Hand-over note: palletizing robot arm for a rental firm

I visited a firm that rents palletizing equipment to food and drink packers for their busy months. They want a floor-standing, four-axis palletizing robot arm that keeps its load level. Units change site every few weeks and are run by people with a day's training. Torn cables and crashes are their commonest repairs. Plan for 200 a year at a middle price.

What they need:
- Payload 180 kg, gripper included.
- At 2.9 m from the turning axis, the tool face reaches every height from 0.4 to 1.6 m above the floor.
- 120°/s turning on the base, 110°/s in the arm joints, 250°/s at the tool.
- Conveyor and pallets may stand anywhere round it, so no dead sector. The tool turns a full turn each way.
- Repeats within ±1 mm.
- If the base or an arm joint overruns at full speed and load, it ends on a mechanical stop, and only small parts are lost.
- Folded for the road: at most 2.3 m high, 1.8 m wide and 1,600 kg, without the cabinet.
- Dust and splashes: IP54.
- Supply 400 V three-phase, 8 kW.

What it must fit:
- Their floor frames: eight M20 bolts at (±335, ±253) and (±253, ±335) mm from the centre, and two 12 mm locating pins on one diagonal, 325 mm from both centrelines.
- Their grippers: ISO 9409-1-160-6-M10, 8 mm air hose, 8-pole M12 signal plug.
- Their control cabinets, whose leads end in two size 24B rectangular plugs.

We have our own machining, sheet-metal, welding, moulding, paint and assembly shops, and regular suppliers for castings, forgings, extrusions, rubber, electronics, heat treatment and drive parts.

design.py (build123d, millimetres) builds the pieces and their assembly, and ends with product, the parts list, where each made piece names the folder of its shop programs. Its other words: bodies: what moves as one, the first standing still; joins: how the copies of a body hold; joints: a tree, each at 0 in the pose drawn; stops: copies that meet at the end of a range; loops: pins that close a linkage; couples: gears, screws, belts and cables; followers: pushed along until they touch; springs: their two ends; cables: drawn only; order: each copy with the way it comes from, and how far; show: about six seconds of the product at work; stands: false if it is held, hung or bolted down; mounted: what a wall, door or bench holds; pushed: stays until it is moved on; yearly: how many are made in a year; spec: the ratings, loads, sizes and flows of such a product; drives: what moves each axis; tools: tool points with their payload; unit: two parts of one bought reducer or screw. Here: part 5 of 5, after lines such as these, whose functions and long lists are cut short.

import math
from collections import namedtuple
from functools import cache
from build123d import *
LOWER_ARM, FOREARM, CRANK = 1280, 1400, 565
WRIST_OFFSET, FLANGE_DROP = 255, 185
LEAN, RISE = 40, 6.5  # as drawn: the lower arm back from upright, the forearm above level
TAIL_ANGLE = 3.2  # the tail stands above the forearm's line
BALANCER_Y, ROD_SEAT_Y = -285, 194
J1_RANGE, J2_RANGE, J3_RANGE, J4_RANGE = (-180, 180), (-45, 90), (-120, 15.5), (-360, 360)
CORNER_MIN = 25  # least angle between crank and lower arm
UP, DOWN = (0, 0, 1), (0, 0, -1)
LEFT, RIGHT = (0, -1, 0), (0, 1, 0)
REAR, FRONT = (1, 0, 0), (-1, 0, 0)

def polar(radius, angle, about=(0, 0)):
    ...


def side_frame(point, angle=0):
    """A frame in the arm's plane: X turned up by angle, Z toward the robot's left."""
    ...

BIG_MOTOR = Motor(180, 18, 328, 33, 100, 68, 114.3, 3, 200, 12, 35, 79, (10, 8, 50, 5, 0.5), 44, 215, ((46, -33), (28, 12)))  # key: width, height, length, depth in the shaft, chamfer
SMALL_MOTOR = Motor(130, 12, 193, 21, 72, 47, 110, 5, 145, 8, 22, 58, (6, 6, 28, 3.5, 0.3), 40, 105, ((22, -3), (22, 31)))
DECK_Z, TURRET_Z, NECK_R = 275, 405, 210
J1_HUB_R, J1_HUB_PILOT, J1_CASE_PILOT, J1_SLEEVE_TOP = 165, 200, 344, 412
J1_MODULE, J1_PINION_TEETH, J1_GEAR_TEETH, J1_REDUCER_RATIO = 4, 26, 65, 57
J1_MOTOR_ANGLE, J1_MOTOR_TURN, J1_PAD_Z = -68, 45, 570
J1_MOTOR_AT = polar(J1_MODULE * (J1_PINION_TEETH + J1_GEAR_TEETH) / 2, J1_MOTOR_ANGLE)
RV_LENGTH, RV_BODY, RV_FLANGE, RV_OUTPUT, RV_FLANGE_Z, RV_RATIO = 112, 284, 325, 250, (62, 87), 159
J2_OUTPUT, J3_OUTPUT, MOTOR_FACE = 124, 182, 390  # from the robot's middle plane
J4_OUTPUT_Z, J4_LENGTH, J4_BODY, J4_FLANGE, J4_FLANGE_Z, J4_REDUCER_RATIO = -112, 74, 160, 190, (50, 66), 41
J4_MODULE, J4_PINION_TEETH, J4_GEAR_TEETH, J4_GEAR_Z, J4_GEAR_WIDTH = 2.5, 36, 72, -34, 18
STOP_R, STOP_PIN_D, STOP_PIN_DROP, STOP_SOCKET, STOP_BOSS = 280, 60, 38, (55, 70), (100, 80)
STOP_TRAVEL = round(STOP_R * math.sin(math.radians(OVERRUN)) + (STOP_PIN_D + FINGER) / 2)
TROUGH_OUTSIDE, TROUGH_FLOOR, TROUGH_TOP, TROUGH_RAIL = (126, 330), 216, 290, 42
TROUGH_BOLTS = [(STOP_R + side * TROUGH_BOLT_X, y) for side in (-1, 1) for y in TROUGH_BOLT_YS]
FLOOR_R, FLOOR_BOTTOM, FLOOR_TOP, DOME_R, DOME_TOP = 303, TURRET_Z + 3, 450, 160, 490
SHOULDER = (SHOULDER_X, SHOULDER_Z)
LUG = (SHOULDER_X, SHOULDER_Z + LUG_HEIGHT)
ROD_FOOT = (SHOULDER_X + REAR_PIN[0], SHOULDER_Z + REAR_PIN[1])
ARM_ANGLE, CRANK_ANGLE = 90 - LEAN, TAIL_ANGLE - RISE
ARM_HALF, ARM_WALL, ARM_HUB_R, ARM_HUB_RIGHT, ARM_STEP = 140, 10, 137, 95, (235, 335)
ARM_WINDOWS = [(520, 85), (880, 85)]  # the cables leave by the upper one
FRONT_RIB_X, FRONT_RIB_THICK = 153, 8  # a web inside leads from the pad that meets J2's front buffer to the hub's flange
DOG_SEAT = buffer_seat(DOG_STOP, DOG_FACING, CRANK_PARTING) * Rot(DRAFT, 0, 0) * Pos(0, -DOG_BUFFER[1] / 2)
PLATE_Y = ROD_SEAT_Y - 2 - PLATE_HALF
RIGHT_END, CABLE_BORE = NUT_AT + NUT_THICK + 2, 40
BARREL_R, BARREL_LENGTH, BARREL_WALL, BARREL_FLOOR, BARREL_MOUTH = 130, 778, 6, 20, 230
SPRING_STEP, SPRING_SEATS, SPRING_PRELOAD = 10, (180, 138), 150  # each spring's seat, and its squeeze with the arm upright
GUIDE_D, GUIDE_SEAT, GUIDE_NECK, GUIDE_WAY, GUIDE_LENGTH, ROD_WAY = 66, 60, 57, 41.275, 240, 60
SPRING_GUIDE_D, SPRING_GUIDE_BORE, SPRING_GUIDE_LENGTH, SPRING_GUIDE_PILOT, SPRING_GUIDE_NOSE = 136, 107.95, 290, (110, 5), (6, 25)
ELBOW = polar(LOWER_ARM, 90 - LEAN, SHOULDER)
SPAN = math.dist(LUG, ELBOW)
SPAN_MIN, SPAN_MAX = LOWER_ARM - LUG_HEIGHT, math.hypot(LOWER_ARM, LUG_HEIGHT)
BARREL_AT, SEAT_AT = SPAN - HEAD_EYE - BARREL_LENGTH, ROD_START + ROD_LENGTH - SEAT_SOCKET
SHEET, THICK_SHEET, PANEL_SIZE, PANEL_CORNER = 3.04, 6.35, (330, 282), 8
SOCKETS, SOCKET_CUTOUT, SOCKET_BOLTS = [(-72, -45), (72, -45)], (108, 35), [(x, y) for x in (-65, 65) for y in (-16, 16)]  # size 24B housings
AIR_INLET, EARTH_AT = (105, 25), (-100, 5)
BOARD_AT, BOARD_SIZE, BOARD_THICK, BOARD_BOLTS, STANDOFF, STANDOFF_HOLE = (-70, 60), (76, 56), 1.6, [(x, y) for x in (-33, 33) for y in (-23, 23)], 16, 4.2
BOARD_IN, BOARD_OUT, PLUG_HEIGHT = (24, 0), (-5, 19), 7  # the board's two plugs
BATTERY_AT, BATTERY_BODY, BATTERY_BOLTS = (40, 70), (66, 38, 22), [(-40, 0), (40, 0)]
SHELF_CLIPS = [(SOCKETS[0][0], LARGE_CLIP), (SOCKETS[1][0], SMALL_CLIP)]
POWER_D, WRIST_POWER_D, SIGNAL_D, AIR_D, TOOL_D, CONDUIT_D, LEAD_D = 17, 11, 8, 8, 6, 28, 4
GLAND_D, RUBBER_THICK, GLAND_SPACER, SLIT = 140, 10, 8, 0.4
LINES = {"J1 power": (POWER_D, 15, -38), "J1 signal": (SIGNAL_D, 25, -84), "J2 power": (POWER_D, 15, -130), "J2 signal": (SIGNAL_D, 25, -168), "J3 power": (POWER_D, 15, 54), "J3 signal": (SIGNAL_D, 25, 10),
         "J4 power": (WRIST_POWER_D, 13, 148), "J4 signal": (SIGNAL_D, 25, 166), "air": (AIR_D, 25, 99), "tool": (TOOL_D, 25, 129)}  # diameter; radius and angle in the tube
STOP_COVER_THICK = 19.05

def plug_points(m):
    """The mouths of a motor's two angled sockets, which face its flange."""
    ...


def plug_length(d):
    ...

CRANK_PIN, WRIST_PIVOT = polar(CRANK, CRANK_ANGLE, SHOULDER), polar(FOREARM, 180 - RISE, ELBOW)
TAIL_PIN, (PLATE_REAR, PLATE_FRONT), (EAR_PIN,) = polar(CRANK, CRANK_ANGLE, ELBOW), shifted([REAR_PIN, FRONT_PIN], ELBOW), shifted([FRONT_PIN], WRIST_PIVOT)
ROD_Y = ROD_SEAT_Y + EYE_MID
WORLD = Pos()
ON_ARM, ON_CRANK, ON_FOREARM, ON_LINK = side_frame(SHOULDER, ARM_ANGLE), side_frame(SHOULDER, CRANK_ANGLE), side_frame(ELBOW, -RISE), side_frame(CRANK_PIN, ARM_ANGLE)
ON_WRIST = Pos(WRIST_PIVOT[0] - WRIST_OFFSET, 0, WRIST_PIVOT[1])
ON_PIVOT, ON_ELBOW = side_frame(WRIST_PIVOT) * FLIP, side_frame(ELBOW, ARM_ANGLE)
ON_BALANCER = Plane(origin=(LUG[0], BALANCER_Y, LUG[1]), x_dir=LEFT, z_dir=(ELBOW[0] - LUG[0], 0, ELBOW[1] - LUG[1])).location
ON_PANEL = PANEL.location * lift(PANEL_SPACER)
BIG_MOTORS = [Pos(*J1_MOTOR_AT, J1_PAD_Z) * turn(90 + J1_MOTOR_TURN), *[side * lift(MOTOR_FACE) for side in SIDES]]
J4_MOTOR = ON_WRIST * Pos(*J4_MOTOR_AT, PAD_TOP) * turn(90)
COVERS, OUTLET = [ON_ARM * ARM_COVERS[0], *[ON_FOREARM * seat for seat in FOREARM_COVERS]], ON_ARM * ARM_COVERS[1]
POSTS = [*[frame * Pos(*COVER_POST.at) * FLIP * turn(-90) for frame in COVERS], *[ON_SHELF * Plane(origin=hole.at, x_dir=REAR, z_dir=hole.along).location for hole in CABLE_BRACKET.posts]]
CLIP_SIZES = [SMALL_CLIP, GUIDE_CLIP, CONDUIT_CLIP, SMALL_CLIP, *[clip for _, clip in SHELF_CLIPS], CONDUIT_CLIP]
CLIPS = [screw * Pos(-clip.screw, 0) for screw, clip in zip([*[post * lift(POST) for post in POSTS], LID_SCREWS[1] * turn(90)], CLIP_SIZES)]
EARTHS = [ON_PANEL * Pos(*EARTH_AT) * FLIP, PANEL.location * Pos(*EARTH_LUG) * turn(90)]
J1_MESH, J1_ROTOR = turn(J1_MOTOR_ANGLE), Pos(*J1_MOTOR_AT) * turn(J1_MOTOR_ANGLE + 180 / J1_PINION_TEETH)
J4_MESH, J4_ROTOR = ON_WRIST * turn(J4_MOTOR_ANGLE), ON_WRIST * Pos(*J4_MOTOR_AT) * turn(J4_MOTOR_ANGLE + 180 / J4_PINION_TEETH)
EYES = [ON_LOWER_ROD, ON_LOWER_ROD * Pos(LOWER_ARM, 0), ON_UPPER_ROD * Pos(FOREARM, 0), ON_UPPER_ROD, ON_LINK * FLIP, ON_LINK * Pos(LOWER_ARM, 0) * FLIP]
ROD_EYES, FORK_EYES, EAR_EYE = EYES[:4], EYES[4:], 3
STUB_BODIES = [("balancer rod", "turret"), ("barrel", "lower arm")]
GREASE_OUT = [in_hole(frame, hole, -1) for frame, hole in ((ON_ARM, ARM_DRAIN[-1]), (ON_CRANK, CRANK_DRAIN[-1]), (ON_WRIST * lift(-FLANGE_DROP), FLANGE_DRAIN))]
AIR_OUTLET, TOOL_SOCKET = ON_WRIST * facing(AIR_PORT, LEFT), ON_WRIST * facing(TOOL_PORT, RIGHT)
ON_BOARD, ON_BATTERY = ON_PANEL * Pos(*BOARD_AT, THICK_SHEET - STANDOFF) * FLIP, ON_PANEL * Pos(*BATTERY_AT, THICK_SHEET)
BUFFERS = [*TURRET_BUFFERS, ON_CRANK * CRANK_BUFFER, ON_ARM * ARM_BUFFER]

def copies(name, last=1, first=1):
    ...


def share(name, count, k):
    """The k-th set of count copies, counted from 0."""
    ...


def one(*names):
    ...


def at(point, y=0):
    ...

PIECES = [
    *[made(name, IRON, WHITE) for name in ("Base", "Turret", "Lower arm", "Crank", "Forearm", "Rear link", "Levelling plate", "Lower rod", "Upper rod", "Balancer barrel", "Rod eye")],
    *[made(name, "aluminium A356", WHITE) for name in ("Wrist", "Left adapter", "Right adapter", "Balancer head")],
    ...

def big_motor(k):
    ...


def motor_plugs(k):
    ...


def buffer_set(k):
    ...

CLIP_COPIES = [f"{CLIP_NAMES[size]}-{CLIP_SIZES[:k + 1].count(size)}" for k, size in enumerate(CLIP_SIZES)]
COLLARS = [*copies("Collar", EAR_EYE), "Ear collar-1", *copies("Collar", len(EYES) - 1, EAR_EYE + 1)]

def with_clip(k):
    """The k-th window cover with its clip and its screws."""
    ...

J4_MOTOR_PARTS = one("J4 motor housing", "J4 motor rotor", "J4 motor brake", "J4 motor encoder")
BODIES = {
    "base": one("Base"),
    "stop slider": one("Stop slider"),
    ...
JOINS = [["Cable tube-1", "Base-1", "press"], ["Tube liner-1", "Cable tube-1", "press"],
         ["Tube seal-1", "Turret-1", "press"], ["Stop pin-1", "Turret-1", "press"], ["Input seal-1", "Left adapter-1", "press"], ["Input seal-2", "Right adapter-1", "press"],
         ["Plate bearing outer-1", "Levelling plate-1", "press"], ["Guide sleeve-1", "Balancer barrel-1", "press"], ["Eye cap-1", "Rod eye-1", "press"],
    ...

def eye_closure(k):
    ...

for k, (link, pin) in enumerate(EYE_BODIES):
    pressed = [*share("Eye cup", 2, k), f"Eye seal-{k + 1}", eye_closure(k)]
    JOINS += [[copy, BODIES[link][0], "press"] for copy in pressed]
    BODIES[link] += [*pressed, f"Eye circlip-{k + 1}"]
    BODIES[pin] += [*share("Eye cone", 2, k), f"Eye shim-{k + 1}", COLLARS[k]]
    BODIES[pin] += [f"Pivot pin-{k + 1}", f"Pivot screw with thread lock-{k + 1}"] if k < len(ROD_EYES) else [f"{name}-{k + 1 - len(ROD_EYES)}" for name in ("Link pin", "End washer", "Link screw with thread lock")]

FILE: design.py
for k, (holder, pin) in enumerate(STUB_BODIES, 1):
    BODIES[holder] += [f"Stub bearing outer-{k}"]
    BODIES[pin] += [f"Stub bearing inner-{k}", f"Long collar-{k}", f"Pivot pin-{k + len(ROD_EYES)}", f"Pivot screw with thread lock-{k + len(ROD_EYES)}"]


def way(frame, direction=UP):
    return list(((frame * Pos(*direction)).position - frame.position).normalized())


def spot(frame, *point):
    return list((frame * Pos(*point)).position)


def hinge(name, on, moves, point, axis=LEFT, **more):
    return {"name": name, "type": "hinge", "on": on, "moves": moves, "at": list(point), "axis": list(axis), **more}


PAST_ANVIL = [[0, 0, 190], [25, 25, 0], [0, 0, 430]]


def put(names, side=None, travel=60, **more):
    return {"put": names, **({"from": list(side), "travel": travel} if side else {}), **more}


def group(name, *steps):
    return {"group": name, "steps": list(steps)}


def eye_steps(k):
    out, back = way(EYES[k]), way(EYES[k], DOWN)
    return [put([f"Eye circlip-{k + 1}"], out), put([f"Eye cup-{2 * k + 1}", f"Eye cone-{2 * k + 1}"], out), put([f"Eye shim-{k + 1}"], back), put([f"Eye cup-{2 * k + 2}", f"Eye cone-{2 * k + 2}"], back),
            put([f"Eye seal-{k + 1}"], out), put([COLLARS[k]], out), *([put([eye_closure(k)], back)] if k >= len(ROD_EYES) else [])]


def rod_steps(name, ends):
    return [group(name, put(one(name)), *[step for k in ends for step in eye_steps(k)]), put([f"@{name}"], RIGHT, 100),
            *[put([f"{part}-{k + 1}" for k in ends], RIGHT, 100) for part in ("Pivot pin", "Pivot screw with thread lock", "End cap")]]


def cover_steps(k):
    cover, post, clip, clip_screw, *screws = with_clip(k)
    out, back = way(COVERS[k - 1]), way(COVERS[k - 1], DOWN)
    return [group(f"cover {k}", put([cover]), put([post], out, 20), put([clip], back, 20), put([clip_screw], back, 20)), put([f"@cover {k}"], out, 50), put(screws, out, 20)]


def buffer_steps(k):
    plate, pad, *screws = buffer_set(k)
    out = way(BUFFERS[k - 1])
    return [group(f"buffer {k}", put([plate]), put([pad], out, 20)), put([f"@buffer {k}"], out, 20), put(screws, out, 40)]


def stub_bearing(k):
    return [f"Stub bearing outer-{k}", f"Stub bearing inner-{k}"]


def shoulder_steps(k, out, adapter, *fastening):
    axis, inward = f"J{k + 2}", [-c for c in out]
    return [group(f"{axis} reducer", put([f"Shoulder reducer case-{k + 1}", f"Shoulder reducer carrier-{k + 1}"]), put(share("Shoulder O-ring", 2, k), in_place="opened"), put([f"Output O-ring-{k + 1}"], inward, 20)),
            put([f"@{axis} reducer"], out, 150), put(share("Case screw", 16, k), out), put(copies("Hardened washer", 28 + 12 * k, 17 + 12 * k), out), put(share("Carrier screw", 12, k), out, 130),
            group(adapter, put(one(adapter)), put([f"Input seal-{k + 1}"], out), put([f"Grease nipple-{k + 2}"], REAR, 30)),
            put([f"@{adapter}"], out, 200), *fastening,
            group(f"{axis} motor", put(big_motor(k + 2)), put([f"Motor key-{k + 2}"], REAR, 20), put(motor_plugs(k + 2), inward, 15),
                  *[put([copy], inward, 170) for copy in (f"{axis} input gear-1", f"Bonded seal-{k + 1}", f"Draw bolt with thread lock-{k + 1}")]),
            put([f"@{axis} motor"], out, 230), put(share("Motor screw", 4, k + 1), out, BIG_MOTOR.length + 30)]


OUTSIDE, INSIDE, ALONG_BALANCER = way(ON_PANEL), way(ON_PANEL, DOWN), way(ON_BALANCER)
ORDER = [
    group("base", put(one("Base")), put(one("Bottom gasket"), DOWN, 50), put(copies("Gasket spacer", 16, 9), DOWN, 50), put(one("Bottom cover"), DOWN, 50), put(copies("Bottom screw with thread lock", 8), DOWN, 50)),
    put(["@base"]), put(one("Cable tube"), UP), put(one("Zero bracket"), UP), put(copies("Bracket screw", 2), UP, 20), put(one("Drain plug"), RIGHT, 30), put(one("Output dowel"), UP, 20),
    put(copies("Stop buffer", 2), UP, 120), put(copies("Stop buffer screw with thread lock", 2), UP, 140),
    group("slider", put(one("Stop slider")), put(["Stop cover-1"], REAR, 20), put(["Stop cover-2"], FRONT, 20)), put(["@slider"], UP, 120), put(copies("Stop screw", len(TROUGH_BOLTS)), UP, 80),
    put(one("Hub O-ring"), UP, 260), put(one("J1 reducer hub", "J1 reducer case", "J1 reducer input"), UP, 260), put(copies("Hardened washer", 16), UP), put(copies("Hub screw", 16), UP, 170), put(one("J1 O-ring"), UP, 120),
    put(one("J1 gear"), UP, 100), put(copies("J1 gear screw", 6), UP, 70),
    group("turret", put(one("Turret")), put(one("Stop pin"), DOWN), *buffer_steps(1), *buffer_steps(2), *buffer_steps(3)),
    put(["@turret"], UP, 120), put(copies("Turret washer", 16), UP), put(copies("Turret screw", 16), UP, 70), put(one("Tube seal"), UP, 30), put(one("Tube liner"), UP, 260), put(one("Grease nipple"), UP, 20),
    put(one("Gland"), path=PAST_ANVIL), put(copies("Gland spacer", 3), UP, 20), put(one("Gland ring"), path=PAST_ANVIL),
    put(copies("Gland screw", 3), UP, 40), put(one("J1 motor O-ring"), UP, 20),
    group("J1 motor", put(big_motor(1)), put(one("Motor key"), way(J1_ROTOR, REAR), 20), put(one("J1 pinion"), DOWN, 90),
          put(one("J1 draw bolt with thread lock"), DOWN, 110), put(motor_plugs(1), DOWN, 15)),
    put(["@J1 motor"], UP, 700), put(share("Motor screw", 4, 0), UP, 550),
    group("crank", put(one("Crank")), put(["Output dowel-3"], RIGHT, 20), put(["Grease plug-2"], way(GREASE_OUT[1]), 20), *buffer_steps(4), put(one("Dog buffer"), way(ON_CRANK * DOG_SEAT), 20)),
    put(["@crank"], turn={"at": at(SHOULDER), "axis": list(LEFT), "angle": 90}, path=[[0, -55, 0], [0, 0, 600]]),
    group("lower arm", put(one("Lower arm")), put(["Output dowel-2"], LEFT, 40), put(one("Grease plug"), way(GREASE_OUT[0]), 20), *cover_steps(1), *buffer_steps(5),
          group("outlet", put(one("Outlet cover")), put(one("Grommet"), RIGHT, 20)), put(["@outlet"], RIGHT, 20), put(copies("Cover screw", 2), RIGHT, 20)),
    put(["@lower arm"], UP, 600),
    *shoulder_steps(0, LEFT, "Left adapter", put(copies("Left adapter screw", 8), LEFT, 40), put(copies("Screw cap", 8), LEFT, 20)),
    *shoulder_steps(1, RIGHT, "Right adapter", put(copies("Right adapter screw", 8), RIGHT, 40)),
    group("forearm", put(one("Forearm")), put(one("Wrist spacer"), RIGHT, 100), *[step for k in (2, 3, 4) for step in cover_steps(k)],
          put(["Inner elbow seal-1"], LEFT), put(one("Elbow spacer"), RIGHT, 170), put(["Inner elbow seal-2"], RIGHT),
          *[put([f"{name}-{k}" for name in names], side) for k, side in ((1, LEFT), (2, RIGHT)) for names in (["Elbow cup", "Elbow cone"], ["Elbow seal"])],
          *[put([f"{name}-{k}" for name in names], side) for k, side in ((1, RIGHT), (2, LEFT)) for names in (["Wrist cup", "Wrist cone"], ["Wrist seal"])]),
    put(["@forearm"], UP, 500),
    put(["Elbow shim-1"], LEFT, 20), put(["Elbow shim-2"], RIGHT, 20), put(one("Left trunnion"), LEFT, 120), put(share("Trunnion screw with thread lock", 8, 0), LEFT, 45),
    group("hollow trunnion", put(one("Right trunnion")), put(["Cable bush-1"], way(ON_ELBOW, REAR), 30)), put(["@hollow trunnion"], RIGHT, 230),
    put(one("Tie screw with thread lock"), RIGHT, 330), put(["Cable bush-2"], RIGHT, 20), put(share("Trunnion screw with thread lock", 8, 1), RIGHT, 45),
    group("plate", put(one("Levelling plate")), put(one("Plate bearing outer", "Plate bearing inner"), RIGHT), put(one("Plate circlip"), RIGHT, 20)), put(["@plate"], RIGHT, 80), put(one("Locknut"), RIGHT, 20),
    group("rear link", put(one("Rear link")), *eye_steps(4), *eye_steps(5)), put(["@rear link"], REAR, 250),
    put(copies("Link pin", 2), LEFT, 130), put(copies("End washer", 2), RIGHT, 20), put(copies("Link screw with thread lock", 2), RIGHT, 45),
    *rod_steps("Lower rod", (0, 1)),
    group("wrist", put(one("Wrist")), put(one("Air outlet"), LEFT, 20), put(one("Tool socket"), RIGHT),
          group("J4 reducer", put(one("J4 reducer case", "J4 reducer carrier", "J4 reducer input")), put(one("J4 O-ring"), in_place="opened")), put(["@J4 reducer"], UP, 120), put(copies("J4 case screw", 12), UP),
          group("flange", put(one("Tool flange")), put(["Output dowel-4", "Flange O-ring-1"], UP, 20), put(["Grease plug-3"], DOWN, 80)),
          put(["@flange"], DOWN), put(copies("Flange screw", 8), DOWN, 100), put(one("J4 gear"), UP), put(copies("J4 gear screw", 6), UP, 40),
          put(copies("Dowel", 2), UP, 20), put(one("Lid gasket"), UP, 30), put(one("Motor plate"), UP, 30), put(CLIP_COPIES[-1:], UP, 30), put(copies("Lid screw", 6), UP, 30),
          put(["Grease nipple-4", "J4 motor O-ring-1"], UP, 20),
          group("J4 motor", put(J4_MOTOR_PARTS), put(one("J4 motor key"), way(J4_ROTOR, REAR), 20), put(one("J4 pinion"), DOWN, 50),
                put(one("J4 set screw with thread lock"), way(J4_ROTOR, REAR), 20), put(copies("J4 motor plug", 2), DOWN, 15)),
          put(["@J4 motor"], UP, 80), put(copies("J4 motor screw with thread lock", 2) + copies("Long J4 motor screw", 2), UP, 60)),
    put(["@wrist"], FRONT, 250), put(one("Wrist shaft"), RIGHT, 330), put(copies("Shaft screw", 6), RIGHT, 70), put(one("Wrist sleeve"), LEFT, 80), put(["Locknut-2"], LEFT, 30),
    put(["Wrist cap-1"], LEFT, 20), put(["Wrist cap-2"], RIGHT, 20),
    *rod_steps("Upper rod", (2, 3)),
    group("balancer", put(one("Balancer barrel")),
          group("guide", put(one("Guide sleeve")), put(["Guide bush-2"], ALONG_BALANCER), put(["Guide bush-1"], way(ON_BALANCER, DOWN)), put(one("Rod wiper"), way(ON_BALANCER, DOWN), 20)),
          put(["@guide"], way(ON_BALANCER, DOWN), GUIDE_LENGTH + 10), *[put(one(f"{size} spring"), ALONG_BALANCER, 800) for size in ("Outer", "Inner")],
          group("seat", put(one("Spring seat")), put(one("Spring guide"), way(ON_BALANCER, DOWN), 20), put(copies("Spring guide screw", 6), ALONG_BALANCER)),
          group("rod", put(one("Balancer rod")), put(["@seat"], ALONG_BALANCER, SPRING_GUIDE_LENGTH + 20), put(one("Seat screw with thread lock"), ALONG_BALANCER, 80)), put(["@rod"], ALONG_BALANCER, 1100),
          put(one("Rod stud with thread lock"), way(ON_BALANCER, DOWN), 50), put(one("Rod eye"), way(ON_BALANCER, DOWN), 50), put(one("Balancer head"), ALONG_BALANCER, 30), put(copies("Head screw", 16), ALONG_BALANCER, 45),
          *[step for k, side in ((1, LEFT), (2, RIGHT)) for step in (put(stub_bearing(k), side, 80), put([f"Stub circlip-{k}"], side, 50), put([f"Long collar-{k}"], RIGHT))]),
    put(["@balancer"], LEFT, 200), put(copies("Pivot pin", 6, 5), LEFT, 120), put(copies("Pivot screw with thread lock", 6, 5), LEFT, 150), put(one("Eye cap"), LEFT, 20),
    group("panel", put(one("Connector plate")), put(copies("Standoff", 4), OUTSIDE, 20), put(copies("Socket", 2), OUTSIDE, 30), put(copies("Socket screw", 8), OUTSIDE, 40), put(one("Air inlet"), OUTSIDE, 30),
          put(one("Battery"), OUTSIDE, 40), put(copies("Battery screw", 2), OUTSIDE, 20), put(one("Inlet nut", "Earth washer", "Battery board"), INSIDE, 30), put(one("Earth tag"), INSIDE, 30),
          put(["Earth screw-1", *copies("Board screw", 4)], INSIDE, 30),
          group("clips", put(one("Cable bracket")), put(copies("Clip post", 6, 5), way(POSTS[-1], DOWN), 20), put(CLIP_COPIES[4:6], way(POSTS[-1]), 20),
                put(copies("Clip screw with thread lock", 6, 5), way(POSTS[-1]), 20)),
          put(["@clips"], INSIDE, 20), put(copies("Cable bracket screw", 4), INSIDE, 20)),
    *[put([f"Earth {part}-2"], OUTSIDE, 30) for part in ("washer", "tag", "screw")],
    put(one("Gasket"), OUTSIDE, 20), put(copies("Gasket spacer", 8), OUTSIDE, 20), put(["@panel"], OUTSIDE, 150), put(copies("Panel screw with thread lock", 8), OUTSIDE, 30),
]


def via(body, frame, *points):
    """Stations of a cable on one body: each a point, with the cable's direction after it where that is fixed."""
    return [[body, spot(frame, *p[:3]), way(frame, p[3]) if len(p) > 3 else None] for p in points]


def cable(d, *runs, finish="light grey rubber"):
    stations = [station for run in runs for station in run]
    for (_, before, _), here, (_, after, _) in zip(stations, stations[1:], stations[2:]):
        here[2] = here[2] or list(((Vector(here[1]) - Vector(before)).normalized() + (Vector(after) - Vector(here[1])).normalized()).normalized())
    return {"d": d, "finish": finish, "through": stations}


SOCKET_BACK = THICK_SHEET - 16
BUNDLE = {"air": (-6.7, -2.2), "J4 power": (0, 5), "J4 signal": (6.7, -2.2), "tool": (0, -6), "conduit": (0, 0)}  # the lines that run to the wrist together


def socket_back(k, shift, rise=0):
    return via("base", ON_PANEL, (SOCKETS[k][0] + shift, SOCKETS[k][1] + rise, SOCKET_BACK, DOWN))


def from_socket(k, shift, radius, angle, *onward):
    """From the back of a socket to a place in the clip behind it; onward, where a line passes over or under the others."""
    x, z = polar(radius, angle, (0, SHELF_CLIPS[k][1].centre))
    return [*socket_back(k, shift), *via("base", CLIPS[len(COVERS) + k], (x, 0, z, RIGHT)), *via("base", WORLD, *onward)]


# Below J1's tube the harness hangs in a free loop round the pedestal's room, under the ribs. From the gland to the clips each line has 1.14 m or more,
# so J1's half turn twists it by 160 degrees a metre at most, of the 180 that robot cable bears. The loop's middle from the tube on, with its direction
LOOP = [(0, 0, 228, DOWN), (-72, -34, 116, (-0.7, -0.62, -0.36)), (-100, -125, 90, (0.15, -1, -0.14)), (0, -208, 80, REAR), (92, -170, 80, (1, 1, 0)), (165, -85, 82, (0.8, 1, 0.03)), (275, -25, 88, (1, 0.1, 0.05))]


def in_loop(name):
    """A line keeps its place in the bundle all round the loop."""
    place, heading, stations = Vector(*polar(*LINES[name][1:])), Vector(DOWN), []
    for *middle, onward in LOOP:
        onward = Vector(onward).normalized()
        if onward != heading:
            place = place.rotate(Axis((0, 0, 0), heading.cross(onward)), heading.get_angle(onward))
        heading = onward
        stations.insert(0, (*(Vector(*middle) + place), tuple(-heading)))
    return via("base", WORLD, *stations)


def line(name, start, *onward):
    """From the connector plate, round the loop and up the tube to the gland."""
    d, *place = LINES[name]
    return cable(d, start, in_loop(name), via("turret", WORLD, (*polar(*place), DOME_TOP + RUBBER_THICK, UP)), *onward)


def into_plug(body, frame, m, k):
    x, y, z = plug_points(m)[k]
    return via(body, frame, (x, y, z - plug_length(m.plugs[k][0]), UP))


def bundled(name, body, frame, *points):
    """Stations of one line of the bundle, from those of its middle."""
    planes = [Plane(origin=p[:3], x_dir=RIGHT if p[3] == UP else Vector(UP).cross(Vector(p[3])), z_dir=p[3]) for p in points]
    return via(body, frame, *[(*plane.from_local_coords(BUNDLE[name]), tuple(plane.z_dir)) for plane in planes])


def clipped(name, body, *clips, heading=RIGHT):
    return [station for k in clips for station in bundled(name, body, CLIPS[k], (0, 0, CLIP_SIZES[k].centre, heading))]


def in_conduit(name):
    """From the middle of the forearm, through its nose, to the wrist."""
    return [*clipped(name, "forearm", 2, 1, heading=LEFT), *bundled(name, "forearm", ON_FOREARM, (-FOREARM + 190, 70, 0, FRONT), (-FOREARM - 5, 68, 0, (-1, -0.1, 0))), *clipped(name, "wrist", -1)]


def to_the_wrist(name):
    """Into the lower arm's hub, out through its grommet, through the right trunnion and out of its side, and in a loop, which the elbow draws out, along the forearm."""
    return [*bundled(name, "turret", side_frame(SHOULDER), (306, -172, 12, (-0.3, 1, 0.1)), (280, -47, 14, (-0.4, 1, 0)), (137, 18, 16, (-1, -0.35, 0))),
            *bundled(name, "lower arm", ON_ARM, (20, 52, 16, (0.42, 1, 0)), (FRONT_RIB_X, 85, -36, (1, -0.2, -0.3))), *clipped(name, "lower arm", 0),
            *bundled(name, "lower arm", ON_ARM, (760, 85, -70, REAR), (*ARM_WINDOWS[1], -ARM_HALF - 1, (0.55, 0, -1)), (1020, 75, -235, (1, -0.15, -0.25)),
                     (LOWER_ARM - 70, 25, -275, (1, -0.45, 0)), (LOWER_ARM, 0, -RIGHT_END, UP), (LOWER_ARM - 8, 0, -38, UP), (LOWER_ARM + 30, 0, 0, REAR)),
            *bundled(name, "forearm", ON_FOREARM, (115, 80, 20, (1, 0.15, 0.15)), (245, 86, 24, REAR), (308, 130, -16, (0, 1, -0.9)), (245, 174, -56, (-1, 0.05, 0))),
            *clipped(name, "forearm", 3, heading=LEFT), *in_conduit(name)]


# The controller stands in a cabinet of its own, with the main switch, a fuse or breaker for each rail, the stop button and the contactors, which cut the amplifiers and drop the brakes.
# Rails: 400 V three-phase from one servo amplifier an axis (J1 to J3: 21 A, 53 A peak; J4: 6.3 A, 19 A peak); 24 V 4 A for the brakes, one output each; 24 V 2 A for the gripper;
#   5 V 1 A for the encoders; 3.6 V 1 mA from the battery, through its board, for their turn counters.
# Windings: J1 to J3 give 1.7 N m/A, their 5.5 kW at 1500 rpm, and 300 V of back EMF at the axes' full speed; J4 gives 1.5 N m/A, its 2 kW at 2000 rpm, and 310 V.
# Socket-1, power: a cable to each motor's power plug with U, V, W, earth and the brake's pair (J1 to J3: 4 x 6 + 2 x 1 mm2; J4: 4 x 1.5 + 2 x 0.5 mm2), and an earth lead each to plate and base.
# Socket-2, signals: a screened cable to each motor with the encoder's data, supply and battery pairs and the thermistor's pair, to that axis' amplifier;
#   and 8 x 0.25 mm2 to the tool socket on the wrist, with the gripper's supply and six of the controller's inputs and outputs.
# Air: 6 bar in an 8 mm tube, from the plate to the wrist, for the gripper.
CABLES = [
    line("J1 power", from_socket(0, 28, 11.2, 0), via("turret", WORLD, (10, -30, 554, (-0.05, -0.75, 1))), into_plug("turret", BIG_MOTORS[0], BIG_MOTOR, 0)),
    line("J1 signal", from_socket(1, -26, 6.8, 215), via("turret", WORLD, (-14, -62, 590)), into_plug("turret", BIG_MOTORS[0], BIG_MOTOR, 1)),
    line("J2 power", from_socket(0, 8, 11.2, 103), via("turret", WORLD, (-46, -72, 570, (-0.45, -1, 0.15)), (-71, -200, 600, (-0.1, -1, 0.3)), (-115, -320, 660)), into_plug("turret", BIG_MOTORS[1], BIG_MOTOR, 0)),
    line("J2 signal", from_socket(1, -14, 6.8, 135, (345, -12, 128)), via("turret", WORLD, (-66, -75, 575), (-80, -200, 622), (-135, -330, 720)), into_plug("turret", BIG_MOTORS[1], BIG_MOTOR, 1)),
    line("J3 power", from_socket(0, -12, 11.2, 257), via("turret", WORLD, (8, 73, 561, RIGHT), (-15, 215, 562), (-125, 330, 700)), into_plug("turret", BIG_MOTORS[2], BIG_MOTOR, 0)),
    line("J3 signal", from_socket(1, 10, 6.8, 295), via("turret", WORLD, (30, 58, 542, RIGHT), (10, 220, 570), (-120, 340, 650)), into_plug("turret", BIG_MOTORS[2], BIG_MOTOR, 1)),
    line("J4 power", from_socket(0, -34, 13, 180), to_the_wrist("J4 power"), via("wrist", ON_WRIST, (-2, -30, 10, (-1, -0.5, 0)), (-34, -45, 23, (-0.9, -0.45, 1))), into_plug("wrist", J4_MOTOR, SMALL_MOTOR, 1)),
    line("J4 signal", from_socket(1, -2, 6.8, 60, (352, -30, 128)), to_the_wrist("J4 signal"), via("wrist", ON_WRIST, (28, -40, 12, (-1, -0.4, 0.2))), into_plug("wrist", J4_MOTOR, SMALL_MOTOR, 0)),
    line("air", via("base", ON_PANEL, (*AIR_INLET, THICK_SHEET - 24, DOWN)) + via("base", WORLD, (340, -8, 56)), to_the_wrist("air"), via("wrist", ON_WRIST, (52, 42, 28, RIGHT)), via("wrist", AIR_OUTLET, (0, 0, 22, DOWN))),
    line("tool", from_socket(1, 36, 7.5, 357, (350, -26, 58)), to_the_wrist("tool"), via("wrist", ON_WRIST, (68, 34, 18, RIGHT)), via("wrist", TOOL_SOCKET, (0, 0, -8, UP))),
    cable(CONDUIT_D, in_conduit("conduit"), finish="light grey plastic"),  # slit corrugated polyamide round those four, which takes the rubbing at the nose
    cable(LEAD_D, via("base", ON_BATTERY, (-20, -10, -BATTERY_BODY[2], DOWN)), via("base", ON_BOARD, (57, 0, 45), (*BOARD_IN, BOARD_THICK + PLUG_HEIGHT, DOWN)), finish="red plastic"),
    cable(LEAD_D, socket_back(1, 24, 8), via("base", ON_PANEL, (0, 5, -65)), via("base", ON_BOARD, (*BOARD_OUT, BOARD_THICK + PLUG_HEIGHT, DOWN))),
    cable(LEAD_D, socket_back(0, 0, 12), via("base", ON_PANEL, (-56, -22, -42), (-44, 0, -26)), via("base", EARTHS[0], (20, 0, 3.5, FRONT)), finish="green plastic"),
    cable(LEAD_D, socket_back(0, -19, 12), via("base", ON_PANEL, (-92, 5, -50), (-112, 38, -32)), via("base", EARTHS[1], (20, 0, 3.5, FRONT)), finish="green plastic"),
]

# The controller keeps the corner between crank and lower arm within 25 and 160 degrees, so the two shoulder axes share a limit.
J2_TRAVEL, J3_TRAVEL = [angle + LEAN for angle in J2_RANGE], [angle - RISE for angle in J3_RANGE]
J1_RATIO, J4_RATIO = J1_GEAR_TEETH / J1_PINION_TEETH, J4_GEAR_TEETH / J4_PINION_TEETH

FLANGE_AT = spot(ON_WRIST, 0, 0, -FLANGE_DROP)

product = {
    "name": "Four-axis palletizing robot",
    "yearly": 200,
    "pieces": {name: words for piece in PIECES for name, words in piece.items()},
    "bodies": BODIES,
    "joins": JOINS,
    "joints": [
        hinge("J1", "base", "turret", (0, 0, DECK_Z), UP, range=list(J1_RANGE)),
        hinge("J2", "turret", "lower arm", at(SHOULDER), range=J2_TRAVEL, after={"J3": CRANK_ANGLE + CORNER_MIN - 90 - J2_RANGE[0]}),
        hinge("J3", "turret", "crank", at(SHOULDER), RIGHT, range=J3_TRAVEL, after={"J2": TAIL_ANGLE - J3_RANGE[0] + CORNER_MIN - ARM_ANGLE}),
        hinge("elbow", "lower arm", "forearm", at(ELBOW)),
        hinge("crank pin", "crank", "rear link", at(CRANK_PIN)),
        hinge("plate", "lower arm", "plate", at(ELBOW, PLATE_Y)),
        hinge("lower rod", "turret", "lower rod", at(ROD_FOOT, ROD_Y)),
        hinge("upper rod", "plate", "upper rod", at(PLATE_FRONT, ROD_Y)),
        hinge("wrist pivot", "forearm", "wrist", at(WRIST_PIVOT)),
        hinge("J4", "wrist", "flange", FLANGE_AT, UP, range=list(J4_RANGE)),
        hinge("balancer head", "lower arm", "barrel", at(ELBOW, BALANCER_Y)),
        {"name": "balancer", "type": "slide", "on": "barrel", "moves": "balancer rod", "at": spot(ON_BALANCER, 0, 0, BARREL_AT + GUIDE_LENGTH / 2), "axis": ALONG_BALANCER,
         "range": [SPAN - SPAN_MAX, SPAN - SPAN_MIN]},
        {"name": "J1 stop", "type": "slide", "on": "base", "moves": "stop slider", "at": [STOP_R, 0, TROUGH_TOP + STOP_COVER_THICK / 2], "axis": list(RIGHT), "range": [-STOP_TRAVEL, STOP_TRAVEL]},
        hinge("J1 gear", "turret", "J1 gear", (0, 0, J1_SLEEVE_TOP), UP),
        hinge("J1 rotor", "turret", "J1 rotor", (*J1_MOTOR_AT, J1_PAD_Z), UP),
        hinge("J2 rotor", "turret", "J2 rotor", at(SHOULDER, -MOTOR_FACE)),
        hinge("J3 rotor", "turret", "J3 rotor", at(SHOULDER, MOTOR_FACE), RIGHT),
        hinge("J4 gear", "wrist", "J4 gear", spot(ON_WRIST, 0, 0, J4_GEAR_Z), UP),
        hinge("J4 rotor", "wrist", "J4 rotor", spot(J4_MOTOR, 0, 0, 0), UP),
    ],
    "stops": [{"joint": "J1 stop", "at": side * STOP_TRAVEL, "between": ["Stop slider-1", copy]} for side, copy in zip((-1, 1), copies("Stop buffer", 2))],
    "followers": [{"joint": "J1 stop", "between": one("Stop slider", "Stop pin"), "pushed": True}],
    "loops": [{"between": list(bodies), "at": point, "axis": list(LEFT)} for *bodies, point in (
        ("rear link", "forearm", at(TAIL_PIN)), ("lower rod", "plate", at(PLATE_REAR, ROD_Y)), ("upper rod", "wrist", at(EAR_PIN, ROD_Y)), ("balancer rod", "turret", at(LUG, BALANCER_Y)))],
    "couples": [
        {"follows": "J1 gear", "drive": "J1", "ratio": -J1_REDUCER_RATIO, "between": one("J1 reducer input", "J1 reducer hub"), "unit": True},
        {"follows": "J1 rotor", "drive": "J1 gear", "ratio": -J1_RATIO, "between": one("J1 pinion", "J1 gear")},
        {"follows": "J2 rotor", "drive": "J2", "ratio": RV_RATIO, "between": ["J2 input gear-1", "Shoulder reducer carrier-1"], "unit": True},
        {"follows": "J3 rotor", "drive": "J3", "ratio": RV_RATIO, "between": ["J3 input gear-1", "Shoulder reducer carrier-2"], "unit": True},
        {"follows": "J4 gear", "drive": "J4", "ratio": J4_REDUCER_RATIO, "between": one("J4 reducer input", "J4 reducer carrier"), "unit": True},
        {"follows": "J4 rotor", "drive": "J4 gear", "ratio": -J4_RATIO, "between": one("J4 pinion", "J4 gear")},
    ],
    "springs": [{"copy": f"{size} spring-1", "from": ["barrel", spot(ON_BALANCER, 0, 0, BARREL_AT + BARREL_FLOOR + k * SPRING_STEP)], "to": ["balancer rod", spot(ON_BALANCER, 0, 0, SEAT_AT + (2 - k) * SPRING_STEP)]}
                for k, size in enumerate(("Outer", "Inner"))],
    "drives": [
        {"joint": "J1", "by": big_motor(1)[:2], "rated": 4000, "peak": 10000, "speed": 120, "brake": True},
        {"joint": "J2", "by": big_motor(2)[:2], "rated": 4450, "peak": 11000, "speed": 110, "brake": True},
        {"joint": "J3", "by": big_motor(3)[:2], "rated": 4450, "peak": 11000, "speed": 110, "brake": True},
        {"joint": "J4", "by": J4_MOTOR_PARTS[:2], "rated": 660, "peak": 1900, "speed": 250, "brake": True},
    ],
    "tools": [{"on": "Tool flange-1", "at": FLANGE_AT, "payload_kg": 180}],
    "cables": CABLES,
    "order": ORDER,
    "show": [
        {"move": {"J1": -35, "J2": 60, "J3": -45}, "seconds": 1.3},
        {"move": {"J2": 35, "J3": -15}, "seconds": 0.8},
        {"move": {"J1": 70, "J4": 90}, "seconds": 1.2},
        {"move": {"J2": 95, "J3": -45}, "seconds": 1.1},
        {"move": {"J2": 45, "J3": -10}, "seconds": 0.8},
        {"move": {"J1": 0, "J2": 0, "J3": 0, "J4": 0}, "seconds": 1.2},
    ],
    "stands": False,
    "mounted": one("Base"),  # by eight M20 anchors, which belong to the site, as does the fence round it
    "spec": {"grams": 1420000, "volts": 400, "watts": 8000, "ip": 54},
}
